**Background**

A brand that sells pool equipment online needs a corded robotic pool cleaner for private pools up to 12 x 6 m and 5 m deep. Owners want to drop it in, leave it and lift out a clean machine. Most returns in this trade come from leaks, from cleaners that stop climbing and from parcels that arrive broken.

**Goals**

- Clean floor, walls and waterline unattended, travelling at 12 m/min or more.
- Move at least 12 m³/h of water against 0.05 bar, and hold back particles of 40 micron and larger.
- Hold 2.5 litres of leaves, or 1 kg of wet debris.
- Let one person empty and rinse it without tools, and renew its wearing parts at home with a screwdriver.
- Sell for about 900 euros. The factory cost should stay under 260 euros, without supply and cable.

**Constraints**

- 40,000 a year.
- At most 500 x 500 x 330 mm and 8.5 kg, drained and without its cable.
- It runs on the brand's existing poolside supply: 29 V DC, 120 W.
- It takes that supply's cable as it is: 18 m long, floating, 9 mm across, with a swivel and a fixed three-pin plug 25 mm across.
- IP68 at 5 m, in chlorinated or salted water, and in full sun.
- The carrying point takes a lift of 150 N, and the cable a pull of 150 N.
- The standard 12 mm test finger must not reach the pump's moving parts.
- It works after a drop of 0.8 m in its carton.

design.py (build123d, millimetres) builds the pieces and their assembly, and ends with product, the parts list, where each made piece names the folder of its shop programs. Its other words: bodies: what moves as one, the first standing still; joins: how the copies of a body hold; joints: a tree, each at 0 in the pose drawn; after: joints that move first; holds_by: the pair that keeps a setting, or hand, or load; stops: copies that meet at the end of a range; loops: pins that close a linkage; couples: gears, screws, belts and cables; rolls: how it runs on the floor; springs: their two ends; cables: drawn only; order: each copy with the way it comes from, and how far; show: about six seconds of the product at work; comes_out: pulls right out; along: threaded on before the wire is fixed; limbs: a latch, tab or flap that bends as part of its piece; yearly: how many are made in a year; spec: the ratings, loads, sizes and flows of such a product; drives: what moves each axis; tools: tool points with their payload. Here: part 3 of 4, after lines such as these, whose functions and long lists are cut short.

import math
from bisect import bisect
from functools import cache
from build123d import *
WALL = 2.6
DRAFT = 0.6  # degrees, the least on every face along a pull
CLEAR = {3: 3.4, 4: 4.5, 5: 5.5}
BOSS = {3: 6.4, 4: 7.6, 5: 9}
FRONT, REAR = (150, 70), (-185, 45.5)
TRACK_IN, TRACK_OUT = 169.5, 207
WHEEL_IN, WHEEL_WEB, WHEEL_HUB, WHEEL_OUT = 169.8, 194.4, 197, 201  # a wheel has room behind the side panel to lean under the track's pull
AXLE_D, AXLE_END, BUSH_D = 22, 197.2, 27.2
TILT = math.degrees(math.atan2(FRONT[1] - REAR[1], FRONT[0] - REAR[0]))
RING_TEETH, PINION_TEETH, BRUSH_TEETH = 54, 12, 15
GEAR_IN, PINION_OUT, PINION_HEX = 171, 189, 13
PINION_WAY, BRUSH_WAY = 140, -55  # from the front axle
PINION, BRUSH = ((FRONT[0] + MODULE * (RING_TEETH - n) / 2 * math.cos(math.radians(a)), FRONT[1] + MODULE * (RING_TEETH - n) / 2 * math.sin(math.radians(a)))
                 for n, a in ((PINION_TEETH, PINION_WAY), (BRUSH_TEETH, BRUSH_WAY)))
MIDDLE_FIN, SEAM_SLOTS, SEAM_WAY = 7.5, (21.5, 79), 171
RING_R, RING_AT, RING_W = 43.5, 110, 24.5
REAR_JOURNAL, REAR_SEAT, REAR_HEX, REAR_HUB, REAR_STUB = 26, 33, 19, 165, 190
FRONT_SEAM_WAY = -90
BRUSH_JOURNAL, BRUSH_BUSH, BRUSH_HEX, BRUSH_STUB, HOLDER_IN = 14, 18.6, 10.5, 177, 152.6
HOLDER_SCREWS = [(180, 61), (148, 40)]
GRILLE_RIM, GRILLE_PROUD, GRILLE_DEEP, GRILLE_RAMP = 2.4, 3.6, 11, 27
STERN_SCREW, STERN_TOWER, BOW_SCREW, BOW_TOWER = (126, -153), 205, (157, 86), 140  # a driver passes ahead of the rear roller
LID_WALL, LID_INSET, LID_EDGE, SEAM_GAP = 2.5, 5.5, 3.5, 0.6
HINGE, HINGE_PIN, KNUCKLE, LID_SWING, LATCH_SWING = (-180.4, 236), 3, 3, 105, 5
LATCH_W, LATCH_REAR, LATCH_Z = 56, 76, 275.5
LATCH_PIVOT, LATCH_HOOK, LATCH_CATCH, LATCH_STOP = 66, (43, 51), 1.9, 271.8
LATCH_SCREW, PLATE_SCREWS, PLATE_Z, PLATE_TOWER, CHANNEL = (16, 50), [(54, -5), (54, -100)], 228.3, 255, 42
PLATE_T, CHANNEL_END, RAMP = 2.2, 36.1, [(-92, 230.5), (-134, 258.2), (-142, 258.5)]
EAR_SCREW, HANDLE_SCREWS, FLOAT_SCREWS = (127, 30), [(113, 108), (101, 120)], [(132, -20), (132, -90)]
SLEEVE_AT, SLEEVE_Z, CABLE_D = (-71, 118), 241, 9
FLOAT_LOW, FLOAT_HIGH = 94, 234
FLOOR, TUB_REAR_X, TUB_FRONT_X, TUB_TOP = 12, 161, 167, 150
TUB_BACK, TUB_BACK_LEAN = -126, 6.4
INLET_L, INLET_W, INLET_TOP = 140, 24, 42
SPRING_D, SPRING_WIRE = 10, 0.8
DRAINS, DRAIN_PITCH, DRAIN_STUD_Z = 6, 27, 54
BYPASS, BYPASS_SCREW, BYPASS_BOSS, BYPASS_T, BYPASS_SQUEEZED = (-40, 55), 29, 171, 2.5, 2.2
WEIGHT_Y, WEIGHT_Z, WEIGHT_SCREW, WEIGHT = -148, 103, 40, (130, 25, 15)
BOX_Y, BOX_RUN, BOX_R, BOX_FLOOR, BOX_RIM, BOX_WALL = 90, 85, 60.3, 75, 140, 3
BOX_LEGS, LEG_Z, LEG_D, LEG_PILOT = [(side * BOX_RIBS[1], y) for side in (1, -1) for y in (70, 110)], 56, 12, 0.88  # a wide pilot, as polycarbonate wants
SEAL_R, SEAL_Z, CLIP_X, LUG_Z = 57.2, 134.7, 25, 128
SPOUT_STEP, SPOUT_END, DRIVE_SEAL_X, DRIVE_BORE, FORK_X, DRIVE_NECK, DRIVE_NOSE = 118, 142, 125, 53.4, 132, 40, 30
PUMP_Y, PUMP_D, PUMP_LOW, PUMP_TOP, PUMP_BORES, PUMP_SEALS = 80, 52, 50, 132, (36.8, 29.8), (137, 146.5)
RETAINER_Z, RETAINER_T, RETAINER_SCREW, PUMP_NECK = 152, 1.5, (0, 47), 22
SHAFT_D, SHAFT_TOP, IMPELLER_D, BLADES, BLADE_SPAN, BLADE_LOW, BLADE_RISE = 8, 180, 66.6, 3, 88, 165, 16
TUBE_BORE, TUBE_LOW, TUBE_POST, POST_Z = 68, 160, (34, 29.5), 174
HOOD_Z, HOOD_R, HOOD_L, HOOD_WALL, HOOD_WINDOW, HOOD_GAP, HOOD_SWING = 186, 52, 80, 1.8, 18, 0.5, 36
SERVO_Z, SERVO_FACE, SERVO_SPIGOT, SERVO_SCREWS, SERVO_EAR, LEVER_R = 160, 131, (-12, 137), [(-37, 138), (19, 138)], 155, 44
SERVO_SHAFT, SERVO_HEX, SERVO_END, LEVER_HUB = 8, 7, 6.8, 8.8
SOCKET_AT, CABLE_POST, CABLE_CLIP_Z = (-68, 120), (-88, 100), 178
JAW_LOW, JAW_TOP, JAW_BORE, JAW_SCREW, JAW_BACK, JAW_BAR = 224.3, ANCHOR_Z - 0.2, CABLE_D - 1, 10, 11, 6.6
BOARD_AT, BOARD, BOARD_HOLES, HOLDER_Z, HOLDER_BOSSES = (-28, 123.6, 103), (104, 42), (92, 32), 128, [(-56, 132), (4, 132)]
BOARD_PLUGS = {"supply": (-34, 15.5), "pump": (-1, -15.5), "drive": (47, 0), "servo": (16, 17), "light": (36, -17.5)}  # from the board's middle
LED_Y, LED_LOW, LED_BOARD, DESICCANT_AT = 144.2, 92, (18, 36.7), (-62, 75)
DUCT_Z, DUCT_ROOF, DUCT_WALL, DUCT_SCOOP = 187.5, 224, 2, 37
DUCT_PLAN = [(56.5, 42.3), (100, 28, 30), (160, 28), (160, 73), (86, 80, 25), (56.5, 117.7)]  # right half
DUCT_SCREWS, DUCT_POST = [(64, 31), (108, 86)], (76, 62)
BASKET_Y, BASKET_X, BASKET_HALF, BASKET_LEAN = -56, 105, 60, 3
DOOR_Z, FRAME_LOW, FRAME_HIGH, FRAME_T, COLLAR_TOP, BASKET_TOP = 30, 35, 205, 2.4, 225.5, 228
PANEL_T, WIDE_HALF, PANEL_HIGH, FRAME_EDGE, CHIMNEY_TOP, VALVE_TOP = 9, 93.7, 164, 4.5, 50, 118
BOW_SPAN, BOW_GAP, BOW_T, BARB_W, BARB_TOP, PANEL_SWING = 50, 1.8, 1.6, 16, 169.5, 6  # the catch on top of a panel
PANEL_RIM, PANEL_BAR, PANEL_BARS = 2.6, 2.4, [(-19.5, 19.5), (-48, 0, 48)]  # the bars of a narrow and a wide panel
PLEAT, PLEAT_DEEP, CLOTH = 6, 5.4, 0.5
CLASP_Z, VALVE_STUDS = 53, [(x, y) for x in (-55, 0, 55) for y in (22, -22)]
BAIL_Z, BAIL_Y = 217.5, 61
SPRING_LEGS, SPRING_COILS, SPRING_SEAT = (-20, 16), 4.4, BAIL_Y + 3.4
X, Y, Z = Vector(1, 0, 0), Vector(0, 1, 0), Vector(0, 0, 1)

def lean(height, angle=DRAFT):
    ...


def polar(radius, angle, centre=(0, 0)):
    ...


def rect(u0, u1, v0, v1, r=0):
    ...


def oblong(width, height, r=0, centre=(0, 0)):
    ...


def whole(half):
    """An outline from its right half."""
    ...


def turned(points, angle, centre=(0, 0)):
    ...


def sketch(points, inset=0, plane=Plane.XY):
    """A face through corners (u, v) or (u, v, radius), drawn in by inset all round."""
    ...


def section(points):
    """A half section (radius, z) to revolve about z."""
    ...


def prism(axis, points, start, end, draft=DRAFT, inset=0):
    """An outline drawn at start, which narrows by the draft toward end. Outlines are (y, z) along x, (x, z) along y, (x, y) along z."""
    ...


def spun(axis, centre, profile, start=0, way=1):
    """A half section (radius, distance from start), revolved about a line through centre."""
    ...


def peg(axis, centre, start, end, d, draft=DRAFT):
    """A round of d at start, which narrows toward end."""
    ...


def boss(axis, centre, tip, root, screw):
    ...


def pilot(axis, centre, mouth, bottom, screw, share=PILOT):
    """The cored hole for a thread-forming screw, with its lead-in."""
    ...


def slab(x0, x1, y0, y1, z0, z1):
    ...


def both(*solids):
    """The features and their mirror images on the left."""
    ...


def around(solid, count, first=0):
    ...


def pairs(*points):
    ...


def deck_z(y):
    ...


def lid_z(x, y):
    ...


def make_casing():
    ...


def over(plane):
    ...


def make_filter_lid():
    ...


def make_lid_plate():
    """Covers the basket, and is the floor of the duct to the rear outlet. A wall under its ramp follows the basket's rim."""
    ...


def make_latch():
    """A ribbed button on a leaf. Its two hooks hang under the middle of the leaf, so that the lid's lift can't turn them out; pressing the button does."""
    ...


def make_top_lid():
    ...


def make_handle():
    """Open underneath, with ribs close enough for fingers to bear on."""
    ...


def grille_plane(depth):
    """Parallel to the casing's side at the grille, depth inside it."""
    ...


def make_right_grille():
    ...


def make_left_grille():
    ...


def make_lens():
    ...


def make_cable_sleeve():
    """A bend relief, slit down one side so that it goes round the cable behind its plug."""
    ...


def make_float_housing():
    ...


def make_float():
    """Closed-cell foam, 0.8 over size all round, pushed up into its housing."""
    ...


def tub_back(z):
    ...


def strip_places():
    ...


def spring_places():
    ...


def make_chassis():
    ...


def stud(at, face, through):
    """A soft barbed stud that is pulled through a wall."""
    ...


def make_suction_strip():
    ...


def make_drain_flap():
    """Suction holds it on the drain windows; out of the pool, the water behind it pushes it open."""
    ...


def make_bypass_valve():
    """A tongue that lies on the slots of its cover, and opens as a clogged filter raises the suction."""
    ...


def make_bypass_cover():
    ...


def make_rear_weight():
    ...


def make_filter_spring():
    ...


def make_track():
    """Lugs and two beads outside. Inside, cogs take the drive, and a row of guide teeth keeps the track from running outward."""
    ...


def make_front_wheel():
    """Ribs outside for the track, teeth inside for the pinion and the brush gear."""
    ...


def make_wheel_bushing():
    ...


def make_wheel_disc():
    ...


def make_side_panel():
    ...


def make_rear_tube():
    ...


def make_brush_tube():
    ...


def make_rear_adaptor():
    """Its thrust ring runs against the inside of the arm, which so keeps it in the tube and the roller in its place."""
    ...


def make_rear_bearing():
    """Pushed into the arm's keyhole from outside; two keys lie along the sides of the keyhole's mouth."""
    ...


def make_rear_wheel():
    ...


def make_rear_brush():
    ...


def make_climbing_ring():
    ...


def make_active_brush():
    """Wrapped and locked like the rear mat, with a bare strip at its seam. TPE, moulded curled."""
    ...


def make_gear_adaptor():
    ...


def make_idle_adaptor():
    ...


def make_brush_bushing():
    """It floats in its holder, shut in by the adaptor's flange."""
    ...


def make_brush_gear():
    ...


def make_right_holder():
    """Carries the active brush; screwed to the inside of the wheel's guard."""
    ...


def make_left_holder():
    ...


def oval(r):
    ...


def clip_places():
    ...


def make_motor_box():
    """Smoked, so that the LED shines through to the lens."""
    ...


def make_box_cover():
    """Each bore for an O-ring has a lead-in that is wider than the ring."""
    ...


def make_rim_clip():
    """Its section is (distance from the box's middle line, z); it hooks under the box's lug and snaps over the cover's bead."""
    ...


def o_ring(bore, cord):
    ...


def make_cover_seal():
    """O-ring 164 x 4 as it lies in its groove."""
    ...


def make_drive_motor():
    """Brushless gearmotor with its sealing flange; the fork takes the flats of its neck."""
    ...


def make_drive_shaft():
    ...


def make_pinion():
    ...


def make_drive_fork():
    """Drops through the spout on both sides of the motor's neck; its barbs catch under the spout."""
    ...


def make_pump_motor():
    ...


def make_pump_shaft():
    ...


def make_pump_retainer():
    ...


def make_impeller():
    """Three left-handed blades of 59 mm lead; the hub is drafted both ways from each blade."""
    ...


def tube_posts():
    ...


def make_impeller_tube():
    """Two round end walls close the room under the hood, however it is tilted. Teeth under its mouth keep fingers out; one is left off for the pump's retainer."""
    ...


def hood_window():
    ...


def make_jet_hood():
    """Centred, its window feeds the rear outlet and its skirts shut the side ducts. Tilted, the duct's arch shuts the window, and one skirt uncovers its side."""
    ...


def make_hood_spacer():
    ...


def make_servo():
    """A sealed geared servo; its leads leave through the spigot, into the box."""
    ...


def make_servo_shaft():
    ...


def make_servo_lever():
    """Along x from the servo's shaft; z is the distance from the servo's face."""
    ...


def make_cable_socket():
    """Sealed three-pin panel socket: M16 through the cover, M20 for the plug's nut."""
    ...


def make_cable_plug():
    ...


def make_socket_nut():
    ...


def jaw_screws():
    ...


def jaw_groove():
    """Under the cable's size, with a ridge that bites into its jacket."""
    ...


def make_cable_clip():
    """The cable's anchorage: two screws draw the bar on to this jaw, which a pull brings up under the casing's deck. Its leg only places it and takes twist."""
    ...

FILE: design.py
def make_clip_bar():
    x, y = SLEEVE_AT
    with BuildPart() as bar:
        add(prism("y", rect(x - JAW_SCREW - 4.5, x + JAW_SCREW + 4.5, JAW_LOW, JAW_TOP, 2), y, y + JAW_BAR))
        add([jaw_groove(), *(peg("y", at, y - 1, y + JAW_BAR + 1, CLEAR[4] + 0.15) for at in jaw_screws())], mode=Mode.SUBTRACT)
    return bar.part


def board_screws():
    return [(BOARD_AT[0] + u * BOARD_HOLES[0] / 2, BOARD_AT[2] + v * BOARD_HOLES[1] / 2) for u in (-1, 1) for v in (-1, 1)]


def board_pilots():
    return [pilot("y", at, BOARD_AT[1], BOARD_AT[1] + 7.2, 3) for at in board_screws()]


def holder_holes():
    return [peg("z", at, HOLDER_Z + 1, HOLDER_Z - 4, CLEAR[5] + 0.1) for at in HOLDER_BOSSES]


def make_board_holder():
    left, right, low = BOARD_AT[0] - BOARD_HOLES[0] / 2, BOARD_AT[0] + BOARD_HOLES[0] / 2, BOARD_AT[2] - BOARD_HOLES[1] / 2
    back = BOARD_AT[1] + 3
    with BuildPart() as holder:
        add([prism("y", rect(x - 5, x + 5, low - 4.5, HOLDER_Z - 1, 1), back, back + 2.4, 0) for x in (left, right)])
        add([prism("y", rect(left - 5.2, right + 5.2, HOLDER_Z - 2.6, HOLDER_Z), BOARD_AT[1], back + 12) & prism("z", oval(SEAL_R - 1), 120, 130, 0),
             *(peg("y", at, back + 1, end, BOSS[3] + 0.1) for at in board_screws() for end in (BOARD_AT[1], BOARD_AT[1] + 8.6))])
        add([*board_pilots(), *holder_holes()], mode=Mode.SUBTRACT)
    return holder.part


def make_main_board():
    with BuildPart() as board:
        with BuildSketch():
            RectangleRounded(*BOARD, 2)
            with GridLocations(*BOARD_HOLES, 2, 2):
                Circle(1.6, mode=Mode.SUBTRACT)
        extrude(amount=1.6)
    return board.part


def make_led_board():
    with BuildPart() as board:
        with BuildSketch():
            Rectangle(*LED_BOARD)
        extrude(amount=1.6)
    return board.part


def make_desiccant():
    with BuildPart() as bag:
        Box(34, 44, 7, align=(Align.CENTER, Align.CENTER, Align.MIN))
        fillet(bag.edges(), 3)
    return bag.part


def duct_mouths():
    """What lies beyond the ends of the side ducts, which stop just short of the grilles."""
    return both(over(grille_plane(GRILLE_DEEP + 4.7)))


def duct_arch(inset=0.0):
    """The run of the arch over the hood."""
    return prism("z", oblong(140, HOOD_L + 6.8 - 2 * inset, 0, (0, PUMP_Y)), DUCT_Z, 280)


def scoop_roof(wall):
    front = PUMP_Y + HOOD_L / 2 + 6
    return prism("x", [(0, 271 - wall), (64, 268 - wall, 60), (front, 243.5 - wall * 1.1), (front, 200), (0, 200)], -60, 60, 0)


def scoop_room():
    """Over the arch, open to the rear."""
    room = prism("y", oblong(2 * (DUCT_SCOOP - DUCT_WALL), 100, 0, (0, 240)), 25, PUMP_Y + HOOD_L / 2) & scoop_roof(DUCT_WALL)
    return room - peg("y", (0, HOOD_Z), 20, 130, 2 * (HOOD_R + HOOD_GAP + 1.6), -DRAFT) - slab(-50, 50, 0, 140, 180, PLATE_Z + PLATE_T)


def make_duct():
    """An arch with a window over the hood, a scoop whose flange closes the lid's duct, and a channel to each side outlet."""
    r, rear = HOOD_R + HOOD_GAP, CHANNEL_END + 0.5
    barrel = lambda radius: peg("y", (0, HOOD_Z), 0, 140, 2 * radius, 0)
    land = HOOD_Z + r * math.cos(math.radians(HOOD_WINDOW + HOOD_SWING))
    roof = lambda wall: prism("y", whole([(170, 180), (170, DUCT_ROOF - DUCT_WALL + wall), (66, DUCT_ROOF - DUCT_WALL + wall), (46, land + wall)]), 0, 140, 0)
    flange = [(CHANNEL + 4, 205), *((x, lid_z(x, rear) - LID_WALL - 0.7) for x in (CHANNEL + 3, 38, 22))]
    scoop = prism("z", oblong(2 * DUCT_SCOOP, 100, 0, (0, PUMP_Y)), 205, 280) & scoop_roof(0)
    with BuildPart() as duct:
        add([prism("z", whole(DUCT_PLAN), DUCT_Z, 230, inset=-DUCT_WALL - 0.1) & roof(DUCT_WALL), barrel(r + DUCT_WALL).fuse(scoop) & duct_arch(),
             prism("y", whole(flange), rear, 45, 0) & prism("z", oblong(120, 26, 0, (0, rear - 10)), 205, 295)])
        add([prism("z", whole(DUCT_PLAN), DUCT_Z, 230) & roof(0), barrel(r) & duct_arch(-20), scoop_room(), *duct_mouths(),
             prism("z", hood_window(), HOOD_Z + 40, HOOD_Z + r + 3).moved(Pos(0, PUMP_Y))], mode=Mode.SUBTRACT)
        add(prism("x", [(rear, PLATE_Z - 1.5), (rear + 2, PLATE_Z - 1.5), (rear + 2.3, 245), (rear, 245)], -45, 45, 0) & barrel(r + 1))  # the arch's end wall
        add([prism("z", oblong(11, 15, 3, at), DUCT_Z, DUCT_Z + 2.2, 0) - prism("z", whole(DUCT_PLAN), 180, 195, 0, -0.8) for at in pairs(*DUCT_SCREWS)])
        add([peg("z", at, DUCT_Z - 1, DUCT_Z + 3, CLEAR[4], 0) for at in pairs(*DUCT_SCREWS)], mode=Mode.SUBTRACT)
    return duct.part


def make_duct_floor():
    low, inner = DUCT_Z - 2.2, HOOD_R + HOOD_GAP
    half = [(160, 22.5), (160, 75.5), (116, 80), (116, 94, 3), (82, 94, 6), (57.5, 123.5), (inner, 123.5), (inner, 31.5, 3)]
    with BuildPart() as floor:
        extrude(sketch(whole(half), plane=Plane.XY.offset(low)), 2.2)
        add([*(peg("z", at, low + 1, POST_Z, 14.6) for at in pairs(DUCT_POST)), *(boss("z", at, DUCT_Z - 10.5, low + 1, 4) for at in pairs(*DUCT_SCREWS))])
        add([*(hole for at in pairs(DUCT_POST) for hole in (peg("z", at, DUCT_Z + 1, POST_Z + WALL, 10.2), peg("z", at, POST_Z - 1, POST_Z + 4, CLEAR[5], 0))),
             *(pilot("z", at, DUCT_Z, DUCT_Z - 9, 4) for at in pairs(*DUCT_SCREWS)), *duct_mouths()], mode=Mode.SUBTRACT)
    return floor.part


# ======== Filter basket, about its own upright axis

def basket_half(z):
    """Half the basket's depth, over its wide panels."""
    return BASKET_HALF + lean(z - FRAME_LOW, BASKET_LEAN)


def corner(z):
    return BASKET_X + 1.3, basket_half(z) + 1.3


def corners(z):
    return pairs(corner(z), (corner(z)[0], -corner(z)[1]))


def basket_frame(face, way, lip):
    """A flat frame. A lip on the side way of its face backs the panels' edges, and stops short of the pillars."""
    (x, y), h = corner(face), basket_half(face)
    inner = oblong(2 * (BASKET_X - PANEL_T - 0.2), 2 * (h - PANEL_T - 0.2 - lean(lip, BASKET_LEAN) * (way < 0)), 2)
    tip = face + way * lip
    notches = [prism("z", rect(u * (WIDE_HALF - 7.5), u * x, v * (h - PANEL_T - 3.4), v * y), tip + way, face) for u in (1, -1) for v in (1, -1)]
    with BuildPart() as frame:
        extrude(sketch(oblong(2 * (x + FRAME_EDGE), 2 * (y + FRAME_EDGE), FRAME_EDGE), plane=Plane.XY.offset(face)), -way * FRAME_T)
        add(prism("z", inner, face - way, tip).cut(*notches))
        add([prism("z", inner, tip + way, face - way * 4, inset=2), *(peg("z", at, face - 4, face + 4, CLEAR[4], 0) for at in corners(face))], mode=Mode.SUBTRACT)
    return frame.part


def make_lower_frame():
    """The panels' feet stand in its grooves."""
    x, y = corner(FRAME_LOW)
    edge, tip = y + FRAME_EDGE, FRAME_LOW + 3.5
    with BuildPart() as frame:
        add(basket_frame(FRAME_LOW, 1, 5))
        add([*(prism("z", rect(side * (x - 0.85), side * (x + 1.1), 17 - y, y - 17), FRAME_LOW - 1, tip) for side in (1, -1)),
             *(prism("z", rect(a, b, side * (y - 0.65), side * (y + 1.2)), FRAME_LOW - 1, tip) for side in (1, -1) for a, b in ((21 - x, -14), (14, x - 21)))])
        add([prism("z", rect(-9, 9, side * (edge - 2.6), side * (edge - 0.05)), FRAME_LOW - 1, CLASP_Z) for side in (1, -1)])  # the door's clasps hang on these
    return frame.part


def bail_holes():
    """For each side, the hole in the collar and the one in the ear."""
    return [[peg("y", (0, BAIL_Z), side * (BAIL_Y + start), side * (BAIL_Y + start - 7), d) for start, d in ((1, 5.05), (13, 6.95))] for side in (1, -1)]


def make_upper_frame():
    x, y = corner(FRAME_HIGH)
    collar = oblong(2 * (BASKET_X - PANEL_T + 0.2), 2 * (BAIL_Y - 0.9), 3)
    with BuildPart() as frame:
        add(basket_frame(FRAME_HIGH, -1, 9))
        # a ledge for the catch of each panel
        add([*(prism("z", rect(side * (x - 1.15), side * (x + 1.3), -BARB_W, BARB_W), FRAME_HIGH + 1, FRAME_HIGH - 1.25, 0) for side in (1, -1)),
             *(prism("z", rect(-BARB_W, BARB_W, side * (y - 1.15), side * (y + 1.3)), FRAME_HIGH + 1, FRAME_HIGH - 1.45, 0) for side in (1, -1))])
        add(prism("z", collar, FRAME_HIGH + 1, COLLAR_TOP) - prism("z", collar, COLLAR_TOP + 1, FRAME_HIGH, inset=2.1))
        ear = [(-7, FRAME_HIGH + 1), (7, FRAME_HIGH + 1), (6, BAIL_Z + 6, 5), (-6, BAIL_Z + 6, 5)]
        add([prism("y", ear, 0, side * 80, 0) & prism("z", oblong(20, 2.6, 0, (0, side * (BAIL_Y + 9.6))), FRAME_HIGH + 1, COLLAR_TOP) for side in (1, -1)])
        add([hole for holes in bail_holes() for hole in holes], mode=Mode.SUBTRACT)
    return frame.part


def pillar_pilots():
    return [pilot("z", corner(z), z, z + way * 9.5, 4) for z, way in ((FRAME_LOW, 1), (FRAME_HIGH, -1))]


def pillar_parting():
    """All that lies behind the middle of the pillar's two flanges; the outer one is in the plane of its screw holes."""
    behind = lambda step, x0, x1: prism("x", [(corner(z)[1] - step, z) for z in (0, 250)] + [(0, 250), (0, 0)], x0, x1, 0)
    web = BASKET_X - PANEL_T - 1.1
    return behind(0, web, 200).fuse(behind(PANEL_T + 2.5, -200, web))

@cache
def make_pillar():
    """For the front right and the rear left corner; a narrow panel seats on its web, and a wide one on its inner flange."""
    web, seat = -1.3 - PANEL_T - 0.15, -1.3 - PANEL_T - 0.2
    angle = [(1.1, 1), (web - 1.65, 1), (web - 1.85, seat), (-19.3, seat), (-19.3, seat - 2), (web - 0.15, seat - 2), (web, -1), (-1.1, -1), (-1, -4.4), (1, -4.4), (1.15, 0)]
    with BuildPart() as pillar:
        loft([sketch(turned(angle, 0, corner(z)), plane=Plane.XY.offset(z)) for z in (FRAME_LOW, FRAME_HIGH)], ruled=True)
        add([spun("z", corner(z), [(0, 0), (BOSS[4] / 2, 0), (BOSS[4] / 2, 10.5), (0, 12.5)], z, way) for z, way in ((FRAME_LOW, 1), (FRAME_HIGH, -1))])
        add(pillar_pilots(), mode=Mode.SUBTRACT)
    return pillar.part


def make_mirrored_pillar():
    with BuildPart() as pillar:
        add(make_pillar().mirror(Plane.YZ))
    return pillar.part


def panel_outline(wide):
    """Flat, with its outer face at z = 0 and its foot on the x axis."""
    return whole([(WIDE_HALF if wide else basket_half(FRAME_LOW + v) - 3.4, v) for v in (0, PANEL_HIGH)])


def pleats(wide):
    """Folded between the frame's bars, and flat where they hold it."""
    outline, middle = panel_outline(wide), (PANEL_T - CLOTH) / 2
    half = outline[0][0] - PANEL_RIM + PANEL_BAR / 2
    bays, fold = [-half, *PANEL_BARS[wide], half], []
    for a, b in zip(bays, bays[1:]):
        a, b = a + PANEL_BAR, b - PANEL_BAR
        count = round(2 * (b - a) / PLEAT)
        fold += [(a, middle), *((a + (k + 0.5) * (b - a) / count, middle + PLEAT_DEEP / 2 * (-1) ** k) for k in range(count)), (b, middle)]
    fold = [(-BASKET_X, middle), *fold, (BASKET_X, middle)]
    with BuildPart() as cloth:
        add(prism("y", fold + [(x, z + CLOTH) for x, z in fold[::-1]], -1, outline[1][1] + 1, 0))
        add(prism("z", outline, 0, PANEL_T, 0, 1.4), mode=Mode.INTERSECT)
    return cloth.part


def panel_frame(wide):
    """Moulded over the pleated cloth. A barb on a springy bow snaps in behind the upper frame's ledge; a thumb presses its tab down, and the panel swings out."""
    outline = panel_outline(wide)
    high, top = PANEL_HIGH, PANEL_HIGH + BOW_GAP + BOW_T
    bars = [oblong(220, PANEL_BAR, 0, (0, high / 2)), *(oblong(PANEL_BAR, 200, 0, (x, high / 2)) for x in PANEL_BARS[wide])]
    with BuildPart() as frame:
        add(prism("z", outline, 0, PANEL_T) - prism("z", outline, PANEL_T + 1, -1, inset=PANEL_RIM))
        add([prism("z", bar, 0, PANEL_T) & prism("z", outline, -1, PANEL_T + 1, 0, 1) for bar in bars])
        add(prism("z", rect(-BOW_SPAN / 2 - PANEL_BAR, BOW_SPAN / 2 + PANEL_BAR, high - 1, top, 1), 0, PANEL_T) - prism("z", rect(-BOW_SPAN / 2, BOW_SPAN / 2, high - 2, top - BOW_T, 0.7), PANEL_T + 1, -1))
        add([prism("x", [(top - 0.5, 0), (BARB_TOP, 0), (BARB_TOP - 0.05, 1.5), (top - 0.5, 7.5)], -BARB_W / 2, BARB_W / 2, 0) & prism("z", oblong(BARB_W - 0.2, 400), 0, PANEL_T),
             prism("z", rect(-BARB_W / 2, BARB_W / 2, top - BOW_T + 0.1, top, 0.6), 0, -7)])
        add(pleats(wide), mode=Mode.SUBTRACT)
    return frame.part


def make_wide_panel():
    return panel_frame(True)


def make_narrow_panel():
    return panel_frame(False)


def door_windows():
    """Under the clasps' barbs, where the mould's steel comes through."""
    y = corner(FRAME_LOW)[1] + FRAME_EDGE
    return [prism("z", rect(-8, 8, side * (y - 2.5), side * (y + 0.45)), DOOR_Z - 1, CLASP_Z + 0.1) for side in (1, -1)]


def make_basket_door():
    x, y = corner(FRAME_LOW)
    edge, top = y + 4.7, FRAME_LOW - FRAME_T
    chimney = oblong(INLET_L + 5.6, INLET_W + 5.6, 5.4)
    clasp = [(0, DOOR_Z + 1), (2.3, DOOR_Z + 1), (1.9, CLASP_Z + 9), (0.6, CLASP_Z + 9), (-1.8, CLASP_Z + 1), (-1.8, CLASP_Z + 0.1), (-0.2, CLASP_Z + 0.1)]
    with BuildPart() as door:
        quarter = [(13, edge + 2.4), (13, y + 3), (x - 5, y + 3), (x - 5, y - 5), (x + 3, y - 5)]
        extrude(sketch(whole(quarter + [(u, -v) for u, v in quarter[::-1]]), plane=Plane.XY.offset(DOOR_Z)), top - DOOR_Z)
        add([prism("z", chimney, DOOR_Z + 1, CHIMNEY_TOP, inset=-2.2),
             *(prism("x", [(side * (edge + v), z) for v, z in clasp], -8, 8, 0) & prism("z", oblong(14.6, 160), DOOR_Z, CLASP_Z + 10) for side in (1, -1))])
        add([prism("z", chimney, DOOR_Z - 1, CHIMNEY_TOP + 1), prism("z", chimney, DOOR_Z - 0.5, DOOR_Z + 2.5, 35, -1.6), *door_windows(), *(peg("z", at, DOOR_Z - 1, top + 1, 4, 0) for at in VALVE_STUDS)], mode=Mode.SUBTRACT)
    return door.part


def make_inlet_valve():
    """A soft duckbill over the door's chimney, buttoned to the door. Its lips are moulded 1.2 apart, and back flow shuts them."""
    length, width, foot = INLET_L + 10, INLET_W + 10, FRAME_LOW - FRAME_T
    rows = [(foot, length + 0.3, width + 0.3, 7.6), (CHIMNEY_TOP + 2, length - 0.15, width - 0.15, 7.4), (VALVE_TOP - 12, length + 6, 3, 1.2), (VALVE_TOP, length + 7, 1.2, 0.5)]
    with BuildPart() as valve:
        extrude(sketch(oblong(length + 6, width + 18, 8), plane=Plane.XY.offset(foot)), 1.4)
        add([stud(at, 0, foot - DOOR_Z).mirror(Plane.XY).moved(Pos(0, 0, foot)) for at in VALVE_STUDS])
        for wall, mode in ((0.8, Mode.ADD), (0, Mode.SUBTRACT)):
            loft([sketch(oblong(l, w, r), -wall, Plane.XY.offset(z)) for z, l, w, r in rows], ruled=True, mode=mode)
    return valve.part


def cage(inset, past=0.0):
    rows = [(FRAME_LOW + 1 - past, 83, 45.5), (BASKET_TOP + past, 92.5, 56.5)]
    return Solid.make_loft([sketch(oblong(2 * x, 2 * y, 6), inset, Plane.XY.offset(z)).outer_wire() for z, x, y in rows], ruled=True)


def make_coarse_mesh():
    with BuildPart() as mesh:
        add(cage(1.8) - cage(2.1))
        add(slab(-100, 100, -70, 70, FRAME_LOW + 6, COLLAR_TOP - 8), mode=Mode.INTERSECT)
    return mesh.part


def cage_windows(axis, side):
    rows, columns = ((48, 126), (131, 208)), ((-72, -38), (-35, -3), (3, 35), (38, 72)) if axis == "y" else ((-36, -1.5), (1.5, 36))
    return [prism(axis, rect(*across, *high, 2), side * 110, side * 40 if axis == "y" else side * 78, inset=-0.4) - cage(1.8) for high in rows for across in columns]


def make_inner_basket():
    """Moulded over its mesh; it hangs on the upper frame's collar."""
    with BuildPart() as basket:
        add(cage(0))
        extrude(sketch(oblong(2 * (BASKET_X - PANEL_T + 0.5), 2 * (BAIL_Y - 0.6), 3), plane=Plane.XY.offset(COLLAR_TOP)), BASKET_TOP - COLLAR_TOP)
        add(cage(1.8), mode=Mode.SUBTRACT)
        add([w for axis in "xy" for side in (1, -1) for w in cage_windows(axis, side)], mode=Mode.SUBTRACT)
    return basket.part


def bail_eyes():
    return [peg("y", (0, 0), side * (BAIL_Y + 5), side * (BAIL_Y - 2), 6.05) for side in (1, -1)]


def bail_side():
    """The handle seen along its pivot; raised, its heel stands on the upper frame."""
    heel = BAIL_Z - FRAME_HIGH - FRAME_T
    return prism("y", [(-200, -6), (3, -6), (heel + 0.3, 2), (heel + 0.3, 20), (-200, 20)], -90, 90, 0)


def make_basket_handle():
    """Folded; its pivot is the y axis."""
    reach, out = BASKET_X + 5, BAIL_Y + 10
    with BuildPart() as bail:
        add(prism("z", rect(-reach, BAIL_Z - FRAME_HIGH - FRAME_T + 0.08, -out, out, 3), -6, 6))
        add([prism("z", rect(12 - reach, 20, -BAIL_Y, BAIL_Y, 3), -7, 7, -DRAFT), prism("z", rect(2.2 - reach, 9.6 - reach, 2.2 - out, out - 2.2), -7, 3.8),
             *(prism("z", rect(12 - reach, 20, side * (BAIL_Y + 2.8), side * (out + 3)), -7, 3.8) for side in (1, -1)),
             *(prism("z", rect(-9, 20, side * (BAIL_Y + 2.75), side * (out + 3)), 7, 3.5, 0) for side in (1, -1))], mode=Mode.SUBTRACT)
        add(bail_side(), mode=Mode.INTERSECT)
        add([prism("z", oblong(2.2, 30, 1, (6 - reach, 0)), 5, PLATE_Z - BAIL_Z, 2)])
        add(bail_eyes(), mode=Mode.SUBTRACT)
    return bail.part


def make_handle_catch():
    """The handle's pivot: it lies in the ear and the collar, where its split tip snaps through, and carries the spring. z counts outward from the basket's middle."""
    tip, inside, outside, face = BAIL_Y - 4.6, BAIL_Y - 3.25, BAIL_Y - 0.95, BAIL_Y + 3
    with BuildPart() as catch:
        revolve(section([(0, tip), (2.1, tip), (2.9, inside - 0.3), (2.9, inside), (2.4, inside), (2.4, outside), (2.85, outside), (2.85, face), (3.3, face), (3.3, face + 8),
                         (5.8, face + 8), (5.8, face + 9.6), (0, face + 9.6)]), Axis.Z)
        add([slab(-4, 4, -0.7, 0.7, tip - 1, face + 7.6), *both(slab(2.35, 4, -4, 4, tip - 1, inside + 0.1))], mode=Mode.SUBTRACT)
    return catch.part


def make_handle_spring():
    """Torsion spring of 0.8 wire, fitted 30 degrees from free: one leg under the handle's flange, the other on the frame. It lifts the handle enough to grip."""
    r, wire = 4, SPRING_WIRE
    drop = FRAME_HIGH + FRAME_T - BAIL_Z + wire / 2
    with BuildPart() as spring:
        revolve(section(rect(r - wire / 2, r + wire / 2, 0, SPRING_COILS, 0.39)), Axis.Z)
        for a, b, z in (((0, r - 0.05), (SPRING_LEGS[0], 3.4), 0.6), (polar(r, 30), (SPRING_LEGS[1], drop), SPRING_COILS - 0.6)):
            add(Solid.make_cylinder(wire / 2 - 0.02, math.dist(a, b), Plane((*a, z), z_dir=(b[0] - a[0], b[1] - a[1], 0))))
    return spring.part


# ======== Standard parts

def pan_screw(d, length, head, high, point):
    with BuildPart() as screw:
        revolve(section([(0, -length), (d / 2 - point[0], -length), (d / 2, point[1] - length), (d / 2, 0), (head / 2, 0), (head / 2, 0.58 * high), (head / 3, high), (0, high)]), Axis.Z)
        add([prism("z", oblong(*size), high + 0.1, high * 0.4, 0) for size in ((head * 0.5, d * 0.2), (d * 0.2, head * 0.5))], mode=Mode.SUBTRACT)
    return screw.part


def tapping_screw(d, length):
    return pan_screw(d, length, 1.9 * d, 0.83 * d, (0.4 * d, 0.8 * d))


def make_pinion_screw():
    with BuildPart() as screw:
        revolve(section([(0, -8), (1.2, -8), (1.5, -7.7), (1.5, -1.65), (2.75, -0.4), (2.75, 0), (0, 0)]), Axis.Z)
        add([prism("z", oblong(*size), 0.1, -1.3, 0) for size in ((3, 0.6), (0.6, 3))], mode=Mode.SUBTRACT)
    return screw.part


def make_hinge_pin():
    with BuildPart() as pin:
        Cylinder(HINGE_PIN / 2, 12, align=(Align.CENTER, Align.CENTER, Align.MIN))
        chamfer(pin.edges().filter_by(GeomType.CIRCLE), 0.3)
        add(around(peg("z", (HINGE_PIN / 2 + 0.1, 0), -1, 7.5, 0.5, 0), 12), mode=Mode.SUBTRACT)  # the straight knurl
    return pin.part


# ======== Places

SIDES = (1, -1)  # right, left


def axle(centre, side=1, angle=0.0, x=0.0):
    """For a piece that lies about z, on an axle at (y, z)."""
    return Plane((side * x, *centre), x_dir=(0, *polar(1, angle)), z_dir=(side, 0, 0)).location


def facing(point, way):
    return Plane(point, z_dir=way).location


def seats(places, z, way):
    """For upright screws; way is the side on which their heads lie."""
    return [facing((*at, z(at[1]) if callable(z) else z), Z * way) for at in places]


def meshing(way, count):
    """The angle of a tooth of a small gear that lies toward way from the front axle."""
    return way + (TILT - way) * RING_TEETH / count


def on_board(u, v, lift):
    return Vector(BOARD_AT[0] + u, BOARD_AT[1] - lift, BOARD_AT[2] + v)


BASKET, PUMP, HOOD = Pos(0, BASKET_Y), Pos(0, PUMP_Y), Pos(0, PUMP_Y, HOOD_Z)
HALF_TURNS = [Rot(0, 0, 0), Rot(0, 0, 180)]
SERVO = Plane((0, SERVO_FACE, SERVO_Z), x_dir=Z, z_dir=-Y).location
WIDE_PANEL = Plane((0, BASKET_HALF, FRAME_LOW), x_dir=X, z_dir=-Y.rotate(Axis.X, -BASKET_LEAN)).location
NARROW_PANEL = Plane((BASKET_X, 0, FRAME_LOW), x_dir=-Y, z_dir=-X).location
FLAP = Plane((0, tub_back(DRAIN_STUD_Z), DRAIN_STUD_Z), x_dir=X, z_dir=Y.rotate(Axis.X, TUB_BACK_LEAN)).location
COVER_TOP, EAR_TOP = BOX_RIM + BOX_WALL, deck_z(EAR_SCREW[1]) + 2.8
SPRING_FACES = (BASKET_Y + SPRING_SEAT + SPRING_COILS, BASKET_Y - SPRING_SEAT)
PINION_ANGLE, BRUSH_ANGLE = meshing(PINION_WAY, PINION_TEETH), meshing(BRUSH_WAY, BRUSH_TEETH)

if __name__ == "__main__":
    screw_5x25, screw_5x16, screw_5x12, screw_4x16, screw_4x10, screw_3x8 = (tapping_screw(*size) for size in ((5, 25), (5, 16), (5, 12), (4, 16), (4, 10), (3, 8)))
    hinge_pin, strip, bypass_valve, bypass_cover, filter_spring = make_hinge_pin(), make_suction_strip(), make_bypass_valve(), make_bypass_cover(), make_filter_spring()
    track, front_wheel, wheel_bushing, wheel_disc, side_panel = make_track(), make_front_wheel(), make_wheel_bushing(), make_wheel_disc(), make_side_panel()
    rear_adaptor, rear_bearing, rear_wheel, climbing_ring, brush_bushing = make_rear_adaptor(), make_rear_bearing(), make_rear_wheel(), make_climbing_ring(), make_brush_bushing()
    rim_clip, hood_spacer, pillar, mirrored_pillar, catch, handle_spring = make_rim_clip(), make_hood_spacer(), make_pillar(), make_mirrored_pillar(), make_handle_catch(), make_handle_spring()
    wide_panel, narrow_panel, wide_cloth, narrow_cloth = make_wide_panel(), make_narrow_panel(), pleats(True), pleats(False)
    assembly = Compound(children=[
        Pos() * make_chassis(),  # Chassis-1
        *[Pos(*at, FLOOR) * strip for at in strip_places()],  # Suction strip
        FLAP * make_drain_flap(),  # Drain flap-1
        *[axle(BYPASS, side, 90 - 90 * side, TUB_REAR_X) * bypass_valve for side in SIDES],  # Bypass valve
        *[axle(BYPASS, side, 0, TUB_REAR_X + BYPASS_SQUEEZED) * bypass_cover for side in SIDES],  # Bypass cover
        *[axle((BYPASS[0] + way * BYPASS_SCREW, BYPASS[1]), side, 0, BYPASS_BOSS + 2.4) * screw_5x12 for side in SIDES for way in SIDES],  # Bypass screw
        Pos(0, WEIGHT_Y, WEIGHT_Z) * make_rear_weight(),  # Rear weight-1
        *[at * screw_5x25 for at in seats(pairs((WEIGHT_SCREW, WEIGHT_Y)), WEIGHT_Z + WEIGHT[2], 1)],  # Weight screw
        *[Pos(*at, FLOOR + WALL) * filter_spring for at in spring_places()],  # Filter spring

        Pos() * make_casing(),  # Casing-1
        *[at * screw_5x16 for at in seats(pairs(STERN_SCREW), STERN_TOWER - WALL, -1) + seats(pairs(BOW_SCREW), BOW_TOWER - WALL, -1)],  # Casing screw
        Pos() * make_right_grille(),  # Right grille-1
        Pos() * make_left_grille(),  # Left grille-1
        Pos() * make_lens(),  # Lens-1
        Pos() * make_top_lid(),  # Top lid-1
        *[at * screw_5x12 for at in seats(pairs(EAR_SCREW), EAR_TOP, 1)],  # Top lid screw
        Pos(*SLEEVE_AT, SLEEVE_Z) * make_cable_sleeve(),  # Cable sleeve-1
        Pos() * make_handle(),  # Handle-1
        *[at * screw_5x16 for at in seats(pairs(*HANDLE_SCREWS), lambda y: deck_z(y) - 3.2, -1)],  # Handle screw
        Pos() * make_float_housing(),  # Float housing-1
        *[at * screw_5x12 for at in seats(FLOAT_SCREWS, FLOAT_HIGH - 2.2, -1)],  # Float screw
        Pos() * make_float(),  # Float-1
        *[axle(HINGE, side, 0, 55) * hinge_pin for side in SIDES],  # Hinge pin
        Pos() * make_filter_lid(),  # Filter lid-1
        Pos() * make_lid_plate(),  # Lid plate-1
        *[at * screw_4x10 for at in seats(pairs(*PLATE_SCREWS), PLATE_TOWER - PLATE_T, -1)],  # Plate screw
        Pos() * make_latch(),  # Latch-1
        *[at * screw_4x10 for at in seats(pairs(LATCH_SCREW), LATCH_Z - 0.8, -1)],  # Latch screw

        *[axle(FRONT, side, TILT, (TRACK_IN + TRACK_OUT) / 2) * track for side in SIDES],  # Track
        *[axle(FRONT, side) * wheel_bushing for side in SIDES],  # Wheel bushing
        *[axle(FRONT, side, TILT) * front_wheel for side in SIDES],  # Front wheel
        *[axle(FRONT, side) * wheel_disc for side in SIDES],  # Wheel disc
        *[axle(FRONT, side, 0, AXLE_END + 2.4) * screw_5x16 for side in SIDES],  # Front wheel screw
        *[axle(FRONT, side, TILT) * side_panel for side in SIDES],  # Side panel
        axle(REAR, 1, TILT) * make_rear_tube(),  # Rear tube-1
        axle(REAR, 1, SEAM_WAY) * make_rear_brush(),  # Rear brush-1
        *[axle(REAR, side, 0, RING_AT) * climbing_ring for side in SIDES],  # Climbing ring
        *[axle(REAR, side, TILT) * rear_adaptor for side in SIDES],  # Rear adaptor
        *[axle(REAR, side, -90) * rear_bearing for side in SIDES],  # Rear bearing
        *[axle(REAR, side, TILT) * rear_wheel for side in SIDES],  # Rear wheel
        *[axle(REAR, side, 0, REAR_STUB + WALL) * screw_5x16 for side in SIDES],  # Rear wheel screw
        axle(BRUSH, 1, BRUSH_ANGLE) * make_brush_tube(),  # Brush tube-1
        axle(BRUSH, 1, FRONT_SEAM_WAY) * make_active_brush(),  # Active brush-1
        axle(BRUSH, 1, BRUSH_ANGLE) * make_gear_adaptor(),  # Gear adaptor-1
        axle(BRUSH, -1, BRUSH_ANGLE) * make_idle_adaptor(),  # Idle adaptor-1
        *[axle(BRUSH, side) * brush_bushing for side in SIDES],  # Brush bushing
        Pos() * make_right_holder(),  # Right holder-1
        Pos() * make_left_holder(),  # Left holder-1
        *[axle(at, side, 0, TUB_FRONT_X) * screw_5x12 for side in SIDES for at in HOLDER_SCREWS],  # Holder screw
        axle(BRUSH, 1, BRUSH_ANGLE) * make_brush_gear(),  # Brush gear-1
        axle(BRUSH, 1, 0, BRUSH_STUB + WALL) * screw_5x16,  # Brush gear screw-1

        Pos() * make_motor_box(),  # Motor box-1
        *[at * screw_5x16 for at in seats(BOX_LEGS, LEG_Z - WALL, -1)],  # Box screw
        Pos() * make_box_cover(),  # Box cover-1
        Pos(0, 0, SEAL_Z) * make_cover_seal(),  # Cover seal-1
        *[Pos(x, BOX_Y) * Rot(0, 0, 90 - 90 * side) * rim_clip for x, side in clip_places()],  # Rim clip
        axle(PINION) * make_drive_motor(),  # Drive motor-1
        axle(PINION, 1, PINION_ANGLE) * make_drive_shaft(),  # Drive shaft-1
        axle(PINION, 1, 0, DRIVE_SEAL_X) * o_ring(47, 4),  # Drive seal-1
        axle(PINION, 1, 0, FORK_X + 0.3) * make_drive_fork(),  # Drive fork-1
        axle(PINION, 1, PINION_ANGLE) * make_pinion(),  # Pinion-1
        axle(PINION, 1, 0, PINION_OUT) * make_pinion_screw(),  # Pinion screw-1
        PUMP * make_pump_motor(),  # Pump motor-1
        PUMP * make_pump_shaft(),  # Pump shaft-1
        Pos(0, PUMP_Y, PUMP_SEALS[0]) * o_ring(32, 3),  # Lower pump seal-1
        Pos(0, PUMP_Y, PUMP_SEALS[1]) * o_ring(25, 3),  # Upper pump seal-1
        Pos(0, PUMP_Y, RETAINER_Z) * make_pump_retainer(),  # Pump retainer-1
        Pos(*RETAINER_SCREW, RETAINER_Z + RETAINER_T) * screw_4x10,  # Retainer screw-1
        PUMP * make_impeller(),  # Impeller-1
        Pos(0, PUMP_Y, SHAFT_TOP + 3) * pan_screw(4, 12, 8, 3.1, (0.4, 0.4)),  # Impeller screw-1
        Pos() * make_impeller_tube(),  # Impeller tube-1
        *[at * screw_5x12 for at in seats(tube_posts(), POST_Z + WALL, 1)],  # Tube screw
        HOOD * make_jet_hood(),  # Jet hood-1
        *[HOOD * facing(Y * side * (HOOD_L / 2 - 2.8), Y * side) * hood_spacer for side in SIDES],  # Hood spacer
        *[HOOD * facing(Y * side * (HOOD_L / 2 + 3), Y * side) * screw_3x8 for side in SIDES],  # Hood screw
        Pos() * make_servo(),  # Servo-1
        SERVO * make_servo_shaft(),  # Servo shaft-1
        Pos(*SERVO_SPIGOT, BOX_RIM + 4) * o_ring(9, 2),  # Servo seal-1
        *[at * screw_4x10 for at in seats(SERVO_SCREWS, SERVO_EAR + 2.5, 1)],  # Servo screw
        SERVO * make_servo_lever(),  # Servo lever-1
        SERVO * Pos(0, 0, LEVER_HUB) * pan_screw(2.5, 8, 5, 2.1, (0.3, 0.3)),  # Lever screw-1
        Pos() * make_duct_floor(),  # Duct floor-1
        *[at * screw_5x12 for at in seats(pairs(DUCT_POST), POST_Z + WALL, 1)],  # Duct floor screw
        Pos() * make_duct(),  # Duct-1
        *[at * screw_4x10 for at in seats(pairs(*DUCT_SCREWS), DUCT_Z + 2.2, 1)],  # Duct screw
        Pos() * make_board_holder(),  # Board holder-1
        *[at * screw_5x12 for at in seats(HOLDER_BOSSES, HOLDER_Z - WALL, -1)],  # Board holder screw
        Plane(BOARD_AT, x_dir=X, z_dir=-Y).location * make_main_board(),  # Main board-1
        *[facing((x, BOARD_AT[1] - 1.6, z), -Y) * screw_3x8 for x, z in board_screws()],  # Board screw
        Plane((0, LED_Y, LED_LOW + LED_BOARD[1] / 2), x_dir=-X, z_dir=Y).location * make_led_board(),  # LED board-1
        Pos(*DESICCANT_AT, BOX_FLOOR + BOX_WALL) * make_desiccant(),  # Desiccant-1
        Pos(*SOCKET_AT, COVER_TOP) * make_cable_socket(),  # Cable socket-1
        Pos(*SOCKET_AT, COVER_TOP + 0.8) * o_ring(18, 2),  # Socket seal-1
        Pos(*SOCKET_AT, BOX_RIM) * make_socket_nut(),  # Socket nut-1
        Pos(*SOCKET_AT, COVER_TOP) * make_cable_plug(),  # Cable plug-1
        Pos() * make_cable_clip(),  # Cable clip-1
        Pos(*CABLE_POST, CABLE_CLIP_Z + 2.8) * screw_4x10,  # Clip screw-1
        Pos() * make_clip_bar(),  # Clip bar-1
        *[facing((x, SLEEVE_AT[1] + JAW_BAR, z), Y) * screw_4x16 for x, z in jaw_screws()],  # Bar screw

        BASKET * make_lower_frame(),  # Lower frame-1
        BASKET * make_upper_frame(),  # Upper frame-1
        *[BASKET * turn * pillar for turn in HALF_TURNS],  # Pillar
        *[BASKET * turn * mirrored_pillar for turn in HALF_TURNS],  # Mirrored pillar
        *[BASKET * at * screw_4x10 for at in seats(corners(FRAME_LOW), FRAME_LOW - FRAME_T, -1)],  # Lower basket screw
        *[BASKET * at * screw_4x10 for at in seats(corners(FRAME_HIGH), FRAME_HIGH + FRAME_T, 1)],  # Upper basket screw
        *[BASKET * turn * WIDE_PANEL * wide_panel for turn in HALF_TURNS],  # Wide panel
        *[BASKET * turn * WIDE_PANEL * wide_cloth for turn in HALF_TURNS],  # Wide cloth
        *[BASKET * turn * NARROW_PANEL * narrow_panel for turn in HALF_TURNS],  # Narrow panel
        *[BASKET * turn * NARROW_PANEL * narrow_cloth for turn in HALF_TURNS],  # Narrow cloth
        BASKET * make_basket_door(),  # Basket door-1
        BASKET * make_inlet_valve(),  # Inlet valve-1
        BASKET * make_inner_basket(),  # Inner basket-1
        BASKET * make_coarse_mesh(),  # Coarse mesh-1
        Pos(0, BASKET_Y, BAIL_Z) * make_basket_handle(),  # Basket handle-1
        *[facing((0, BASKET_Y, BAIL_Z), Y * side) * catch for side in SIDES],  # Handle catch
        *[Plane((0, y, BAIL_Z), x_dir=X, z_dir=-Y).location * handle_spring for y in SPRING_FACES],  # Handle spring
    ])


# ======== Product

def copies(name, count):
    return [f"{name}-{k}" for k in range(1, count + 1)]


def one(*names):
    return [name + "-1" for name in names]


def put(names, way=None, travel=40, **words):
    return {"put": one(names) if isinstance(names, str) and names[0] != "@" else [names] if isinstance(names, str) else names,
            **({"from": list(way), "travel": travel} if way else {}), **words}


def handed(name, each=1, travel=40, out=X):
    """A step for the right side's copies and one for the left side's."""
    return [put(copies(name, 2 * each)[k * each:(k + 1) * each], out * side, travel) for k, side in enumerate(SIDES)]


def swung_in(size, k):
    """A filter panel goes foot first into its groove, and is swung shut."""
    place = BASKET * HALF_TURNS[k - 1] * (WIDE_PANEL if size == "Wide" else NARROW_PANEL)
    foot = Axis(place.position, -place.x_axis.direction)
    return put(f"@{size} {k}", place.y_axis.direction.rotate(Axis((0, 0, 0), foot.direction), PANEL_SWING), 200, turn={"at": list(foot.position), "axis": list(foot.direction), "angle": PANEL_SWING})


def made(material, finish, *names, **words):
    return {name: {"folder": name.lower().replace(" ", "_"), "material": material, "finish": finish, **words} for name in names}


def bought(what, *names, **words):
    return {name: {"bought": what, **words} for name in names}


def cable(d, finish, *stations):
    return {"d": d, "finish": finish, "through": [["frame", list(point), list(way)] for point, way in stations]}


def leads(d, colours, pitch, *stations):
    """Wires side by side."""
    return [cable(d, colour + " rubber", *((Vector(point) + pitch * (k - (len(colours) - 1) / 2), way) for point, way in stations)) for k, colour in enumerate(colours)]


def thread(male, d, pitch, start, end):
    return {"male": male, "d": d, "pitch": pitch, "from": [0, 0, start], "to": [0, 0, end]}


ORANGE, BLACK, CHARCOAL, GREY, WHITE = "#ffa400 plastic", "#0c0d10 plastic", "#4b4b4e plastic", "#c3c4c2 plastic", "#f2f0ec plastic"
A4 = "stainless steel 316"
DRIVE = "sealed brushless motor 29 V 23 W with Hall sensors, geared 25:1 to 143 rpm and 1 N m"
PUMP_MOTOR = "sealed brushless pump motor 29 V 93 W, 2800 rpm, 0.25 N m, double lip seal"
SERVO_UNIT = "waterproof geared servo 5 V, 1 N m, with position feedback"
PHASES = ("red", "yellow", "blue")
TO_DRIVE = [(on_board(*BOARD_PLUGS["drive"], 10), -Y), ((31, 96, BOARD_AT[2]), Vector(0.3, -1)), ((36, 60, BOARD_AT[2]), -Y), ((56, 45, BOARD_AT[2]), X), ((86, 72, BOARD_AT[2]), Y),
            ((72, 84, BOARD_AT[2]), -X), ((66, 84, BOARD_AT[2]), -X), ((54, 96, BOARD_AT[2]), Y), ((54, 101, BOARD_AT[2]), Y)]

product = {
    "name": "Corded robotic pool cleaner",
    "yearly": 40000,
    "pieces": {
        **made("ASA", BLACK, "Casing", "Handle"),
        **made("ASA", ORANGE, "Filter lid", "Top lid", "Right grille", "Left grille"),
        **made("ASA", GREY, "Side panel", "Lid plate", "Basket handle"),
        **made("PP", CHARCOAL, "Chassis", "Bypass cover", "Float housing", "Duct", "Duct floor", "Board holder"),
        **made("PP", GREY, "Lower frame", "Upper frame", "Pillar", "Mirrored pillar", "Wide panel", "Narrow panel", "Basket door", "Inner basket"),
        **made("PP-GF30", CHARCOAL, "Box cover", "Impeller tube", "Jet hood", "Impeller", "Right holder", "Left holder"),
        **made("acetal (POM)", GREY, "Latch", "Front wheel", "Rear wheel", "Rear adaptor", "Gear adaptor", "Idle adaptor", "Handle catch"),
        **made("acetal (POM)", WHITE, "Wheel bushing", "Wheel disc", "Brush bushing", "Brush gear", "Pinion", "Servo lever", "Hood spacer"),
        **made("acetal (POM)", BLACK, "Rear bearing", "Rim clip", "Drive fork", "Cable clip", "Clip bar"),
        **made("PC", "clear", "Lens"),
        **made("PC", "#55606a plastic", "Motor box"),
        **made("TPU", GREY, "Track", "Bypass valve"),
        **made("TPE", GREY, "Rear brush", "Active brush", "Suction strip", "Drain flap", "Inlet valve"),
        **made("TPE", BLACK, "Cable sleeve"),
        **made("foam", WHITE, "Climbing ring", "Float"),
        **made("PVC", CHARCOAL, "Rear tube", "Brush tube"),
        **made("stainless steel 316", "stainless steel", "Rear weight", "Pump retainer"),
        **made("stainless steel 316", "stainless steel", "Filter spring", flexible=True),
        **made("FR4", "green", "Main board", "LED board"),
        **bought("TAPPING 5x25", "Weight screw", material=A4),
        **bought("TAPPING 4x16", "Bar screw", material=A4),
        **bought("TAPPING 5x16", "Casing screw", "Handle screw", "Box screw", "Front wheel screw", "Rear wheel screw", "Brush gear screw", material=A4),
        **bought("TAPPING 5x12", "Bypass screw", "Top lid screw", "Float screw", "Holder screw", "Tube screw", "Duct floor screw", "Board holder screw", material=A4),
        **bought("TAPPING 4x10", "Plate screw", "Latch screw", "Retainer screw", "Servo screw", "Duct screw", "Clip screw", "Lower basket screw", "Upper basket screw", material=A4),
        **bought("TAPPING 3x8", "Board screw", "Hood screw", material=A4),
        # the three machine screws turn with their shafts, and come coated with thread locker, which their names leave out
        **bought("cross-recessed countersunk screw M3 x 8", "Pinion screw", material=A4, finish="stainless steel", grams=0.5, threads=[thread(True, 3, 0.5, -7.7, -1.65)]),
        **bought("ISO7045 M4x12", "Impeller screw", material=A4),
        **bought("ISO7045 M2.5x8", "Lever screw", material=A4),
        **bought("knurled hinge pin for plastics, 3 x 12", "Hinge pin", material="stainless steel 316", finish="stainless steel", grams=0.7),
        **{name: {"bought": "ORING " + size, "material": "rubber NBR"} for name, size in
           (("Drive seal", "47x4"), ("Lower pump seal", "32x3"), ("Upper pump seal", "25x3"), ("Servo seal", "9x2"), ("Socket seal", "18x2"))},
        **bought("nitrile O-ring, 164 bore, 4 cord", "Cover seal", material="rubber NBR", finish="black rubber", grams=8),
        **bought(DRIVE, "Drive motor", material="stainless steel 316", finish="stainless steel", grams=620),

        **bought(DRIVE, "Drive shaft", material="stainless steel 316", finish="stainless steel", grams=35, threads=[thread(False, 3, 0.5, PINION_OUT - 3, PINION_OUT - 12)]),
        **bought(PUMP_MOTOR, "Pump motor", material="stainless steel 316", finish="stainless steel", grams=880),
        **bought(PUMP_MOTOR, "Pump shaft", material="stainless steel 316", finish="stainless steel", grams=20, threads=[thread(False, 4, 0.7, SHAFT_TOP, SHAFT_TOP - 13)]),
        **bought(SERVO_UNIT, "Servo", material="PA6-GF30", finish=BLACK, grams=66),
        **bought(SERVO_UNIT, "Servo shaft", material="stainless steel 316", finish="stainless steel", grams=3, threads=[thread(False, 2.5, 0.45, SERVO_END, SERVO_END - 8)]),
        **bought("IP68 panel socket, 3 pins, 10 A", "Cable socket", material="PA6-GF30", finish=BLACK, grams=14, threads=[thread(True, 16, 1.5, -12, 0), thread(True, 20, 1.5, 4, 14)]),
        **bought("IP68 plug, 3 pins, 10 A, on 18 m of floating cable with swivel", "Cable plug", material="PA6-GF30", finish=BLACK, grams=18, threads=[thread(False, 20, 1.5, 5, 14)]),
        **bought("gland locknut M16 x 1.5", "Socket nut", material="PA6", finish=BLACK, grams=1, threads=[thread(False, 16, 1.5, -4, 0)]),
        **bought("silica gel sachet 10 g", "Desiccant", material="fabric", finish="white fabric", grams=10),
        **bought("pleated polyester filter cloth, 30 micron", "Wide cloth", material="fabric", finish="white fabric", grams=16),
        **bought("pleated polyester filter cloth, 30 micron", "Narrow cloth", material="fabric", finish="white fabric", grams=10),
        **bought("polyester screen sleeve, 70 micron", "Coarse mesh", material="fabric", finish="white fabric", grams=12),
        **bought("torsion spring 0.8 x 8.8, 5 turns, 30 degrees of preload", "Handle spring", material="stainless steel 316", finish="stainless steel", grams=0.5, flexible=True)},

    "bodies": {
        "frame": one("Chassis"),
        "right wheel": ["Front wheel-1"],
        "left wheel": ["Front wheel-2"],
        "pinion": one("Drive shaft", "Pinion", "Pinion screw"),
        "rear roller": [*one("Rear tube", "Rear brush"), *(c for name in ("Climbing ring", "Rear adaptor", "Rear wheel", "Rear wheel screw") for c in copies(name, 2))],
        "active brush": one("Brush tube", "Active brush", "Gear adaptor", "Idle adaptor", "Brush gear", "Brush gear screw"),
        "impeller": one("Pump shaft", "Impeller", "Impeller screw"),
        "hood": one("Jet hood"),
        "lever": one("Servo shaft", "Servo lever", "Lever screw"),
        "lid": [*one("Filter lid", "Lid plate", "Latch"), *copies("Plate screw", 4), *copies("Latch screw", 2)],
        "basket": [*one("Lower frame", "Upper frame", "Basket door", "Inlet valve", "Inner basket", "Coarse mesh"), *copies("Lower basket screw", 4), *copies("Upper basket screw", 4),
                   *(c for name in ("Pillar", "Mirrored pillar", "Wide panel", "Wide cloth", "Narrow panel", "Narrow cloth", "Handle catch", "Handle spring") for c in copies(name, 2))],
        "bail": one("Basket handle")},

    "joins": [
        *([c, "Chassis-1", "snap"] for c in (*copies("Suction strip", 10), "Drain flap-1", *copies("Side panel", 2))),
        *([c, "Casing-1", "snap"] for c in one("Right grille", "Left grille", "Lens")),
        *([c, "Casing-1", "press"] for c in copies("Hinge pin", 2)),
        *([c, "Chassis-1", "press"] for c in copies("Filter spring", 4)),
        *([c, "Box cover-1", "snap"] for c in copies("Rim clip", 4)),
        *([c, "Upper frame-1", "snap"] for c in copies("Handle catch", 2)),
        *([f"{size} panel-{k}", f"{size} cloth-{k}", "overmould"] for size in ("Wide", "Narrow") for k in (1, 2)),
        *([f"{size} panel-{k}", "Upper frame-1", "snap"] for size in ("Wide", "Narrow") for k in (1, 2)),
        [*one("Inner basket", "Coarse mesh"), "overmould"], [*one("Inner basket", "Upper frame"), "rests"],
        [*one("Float", "Float housing"), "press"], [*one("Inlet valve", "Basket door"), "snap"], [*one("Basket door", "Lower frame"), "snap"],
        [*one("Cable sleeve", "Top lid"), "snap"], [*one("Drive fork", "Motor box"), "snap"],
        [*one("Desiccant", "Motor box"), "rests"],  # it lies loose, and may shift when the robot climbs
        *([c, "Rear brush-1", "press"] for c in (*copies("Climbing ring", 2), "Rear tube-1")), [*one("Active brush", "Brush tube"), "press"], [*one("Cover seal", "Box cover"), "press"]],

    "joints": [
        {"name": "right wheel", "type": "hinge", "on": "frame", "moves": "right wheel", "at": [WHEEL_HUB - 12, *FRONT], "axis": [-1, 0, 0]},
        {"name": "pinion", "type": "hinge", "on": "frame", "moves": "pinion", "at": [TUB_FRONT_X - 12, *PINION], "axis": [-1, 0, 0]},
        {"name": "active brush", "type": "hinge", "on": "frame", "moves": "active brush", "at": [0, *BRUSH], "axis": [-1, 0, 0]},
        {"name": "rear roller", "type": "hinge", "on": "frame", "moves": "rear roller", "at": [0, *REAR], "axis": [-1, 0, 0]},
        {"name": "left wheel", "type": "hinge", "on": "frame", "moves": "left wheel", "at": [12 - WHEEL_HUB, *FRONT], "axis": [-1, 0, 0]},
        {"name": "impeller", "type": "hinge", "on": "frame", "moves": "impeller", "at": [0, PUMP_Y, RETAINER_Z], "axis": [0, 0, 1]},
        {"name": "hood", "type": "hinge", "on": "frame", "moves": "hood", "at": [0, PUMP_Y, HOOD_Z], "axis": [0, 1, 0], "range": [-HOOD_SWING, HOOD_SWING]},
        {"name": "lever", "type": "hinge", "on": "frame", "moves": "lever", "at": [0, SERVO_FACE, SERVO_Z], "axis": [0, 1, 0]},
        {"name": "lid", "type": "hinge", "on": "frame", "moves": "lid", "at": [0, *HINGE], "axis": [1, 0, 0], "range": [0, LID_SWING], "after": {"latch": LATCH_SWING}, "holds_by": "hand"},
        {"name": "basket", "type": "slide", "on": "frame", "moves": "basket", "at": [0, BASKET_Y, DOOR_Z], "axis": [0, 0, 1], "range": [0, 230], "comes_out": True, "after": {"lid": LID_SWING}, "holds_by": "hand"},
        {"name": "bail", "type": "hinge", "on": "basket", "moves": "bail", "at": [0, BASKET_Y, BAIL_Z], "axis": [0, 1, 0], "range": [0, 90], "after": {"lid": LID_SWING}, "holds_by": "hand"}],
    # Each of these bends along its length, not at one line; the inlet's lips and the bypass tongues bend too, and aren't listed
    "limbs": [
        {"name": "latch", "of": "Latch-1", "box": [[-LATCH_W, LATCH_PIVOT - 6.5, 225], [LATCH_W, 110, 300]], "at": [0, LATCH_PIVOT, LATCH_Z], "axis": [-1, 0, 0], "range": [0, LATCH_SWING]},
        {"name": "drain flap", "of": "Drain flap-1", "box": [[-100, 8, -3], [100, 45, 0.5]], "at": [0, tub_back(DRAIN_STUD_Z - 8) - 0.75, DRAIN_STUD_Z - 8], "axis": [-1, 0, 0], "range": [0, 12]}],
    "couples": [
        {"follows": "pinion", "drive": "right wheel", "ratio": RING_TEETH / PINION_TEETH, "between": one("Pinion", "Front wheel")},
        {"follows": "active brush", "drive": "right wheel", "ratio": RING_TEETH / BRUSH_TEETH, "between": one("Brush gear", "Front wheel")},
        {"follows": "rear roller", "drive": "right wheel", "between": one("Rear wheel", "Front wheel"), "belt": "Track-1"},
        {"follows": "left wheel", "drive": "rear roller", "between": ["Front wheel-2", "Rear wheel-2"], "belt": "Track-2"}],
    "loops": [{"between": ["hood", "lever"], "type": "slot", "at": [0, PUMP_Y + HOOD_L / 2 - 1, SERVO_Z + LEVER_R], "axis": [0, 1, 0], "along": [0, 0, 1]}],
    "stops": [{"joint": "lid", "at": LID_SWING, "between": one("Filter lid", "Casing")}],
    # The handle leaves its springs' legs after 30 degrees. The filter springs press the basket against the lid, but stay behind when it is lifted, so aren't listed
    "springs": [{"copy": c, "from": ["basket", [SPRING_LEGS[1], y - SPRING_COILS + 0.6, FRAME_HIGH + FRAME_T + 0.4]], "to": ["bail", [SPRING_LEGS[0], y - 0.6, BAIL_Z + 3.4]]}
                for c, y in zip(copies("Handle spring", 2), SPRING_FACES)],
    "rolls": {"along": [0, 1, 0], "wheels": [["rear roller", "Rear brush-1"]], "driven_by": "rear roller"},
    # Ratings at the joints, after the 4.5:1 ring gear and the hood's lever. They and the payload of debris are estimates
    "drives": [
        {"joint": "right wheel", "by": one("Drive motor", "Drive shaft"), "rated": 4, "peak": 8, "speed": 190},
        {"joint": "impeller", "by": one("Pump motor", "Pump shaft"), "rated": 0.25, "peak": 0.4, "speed": 16800},
        {"joint": "hood", "by": one("Servo", "Servo shaft"), "rated": 0.2, "peak": 0.4, "speed": 120}],
    "tools": [{"on": "Basket door-1", "at": [0, BASKET_Y, CHIMNEY_TOP], "payload_kg": 1}],
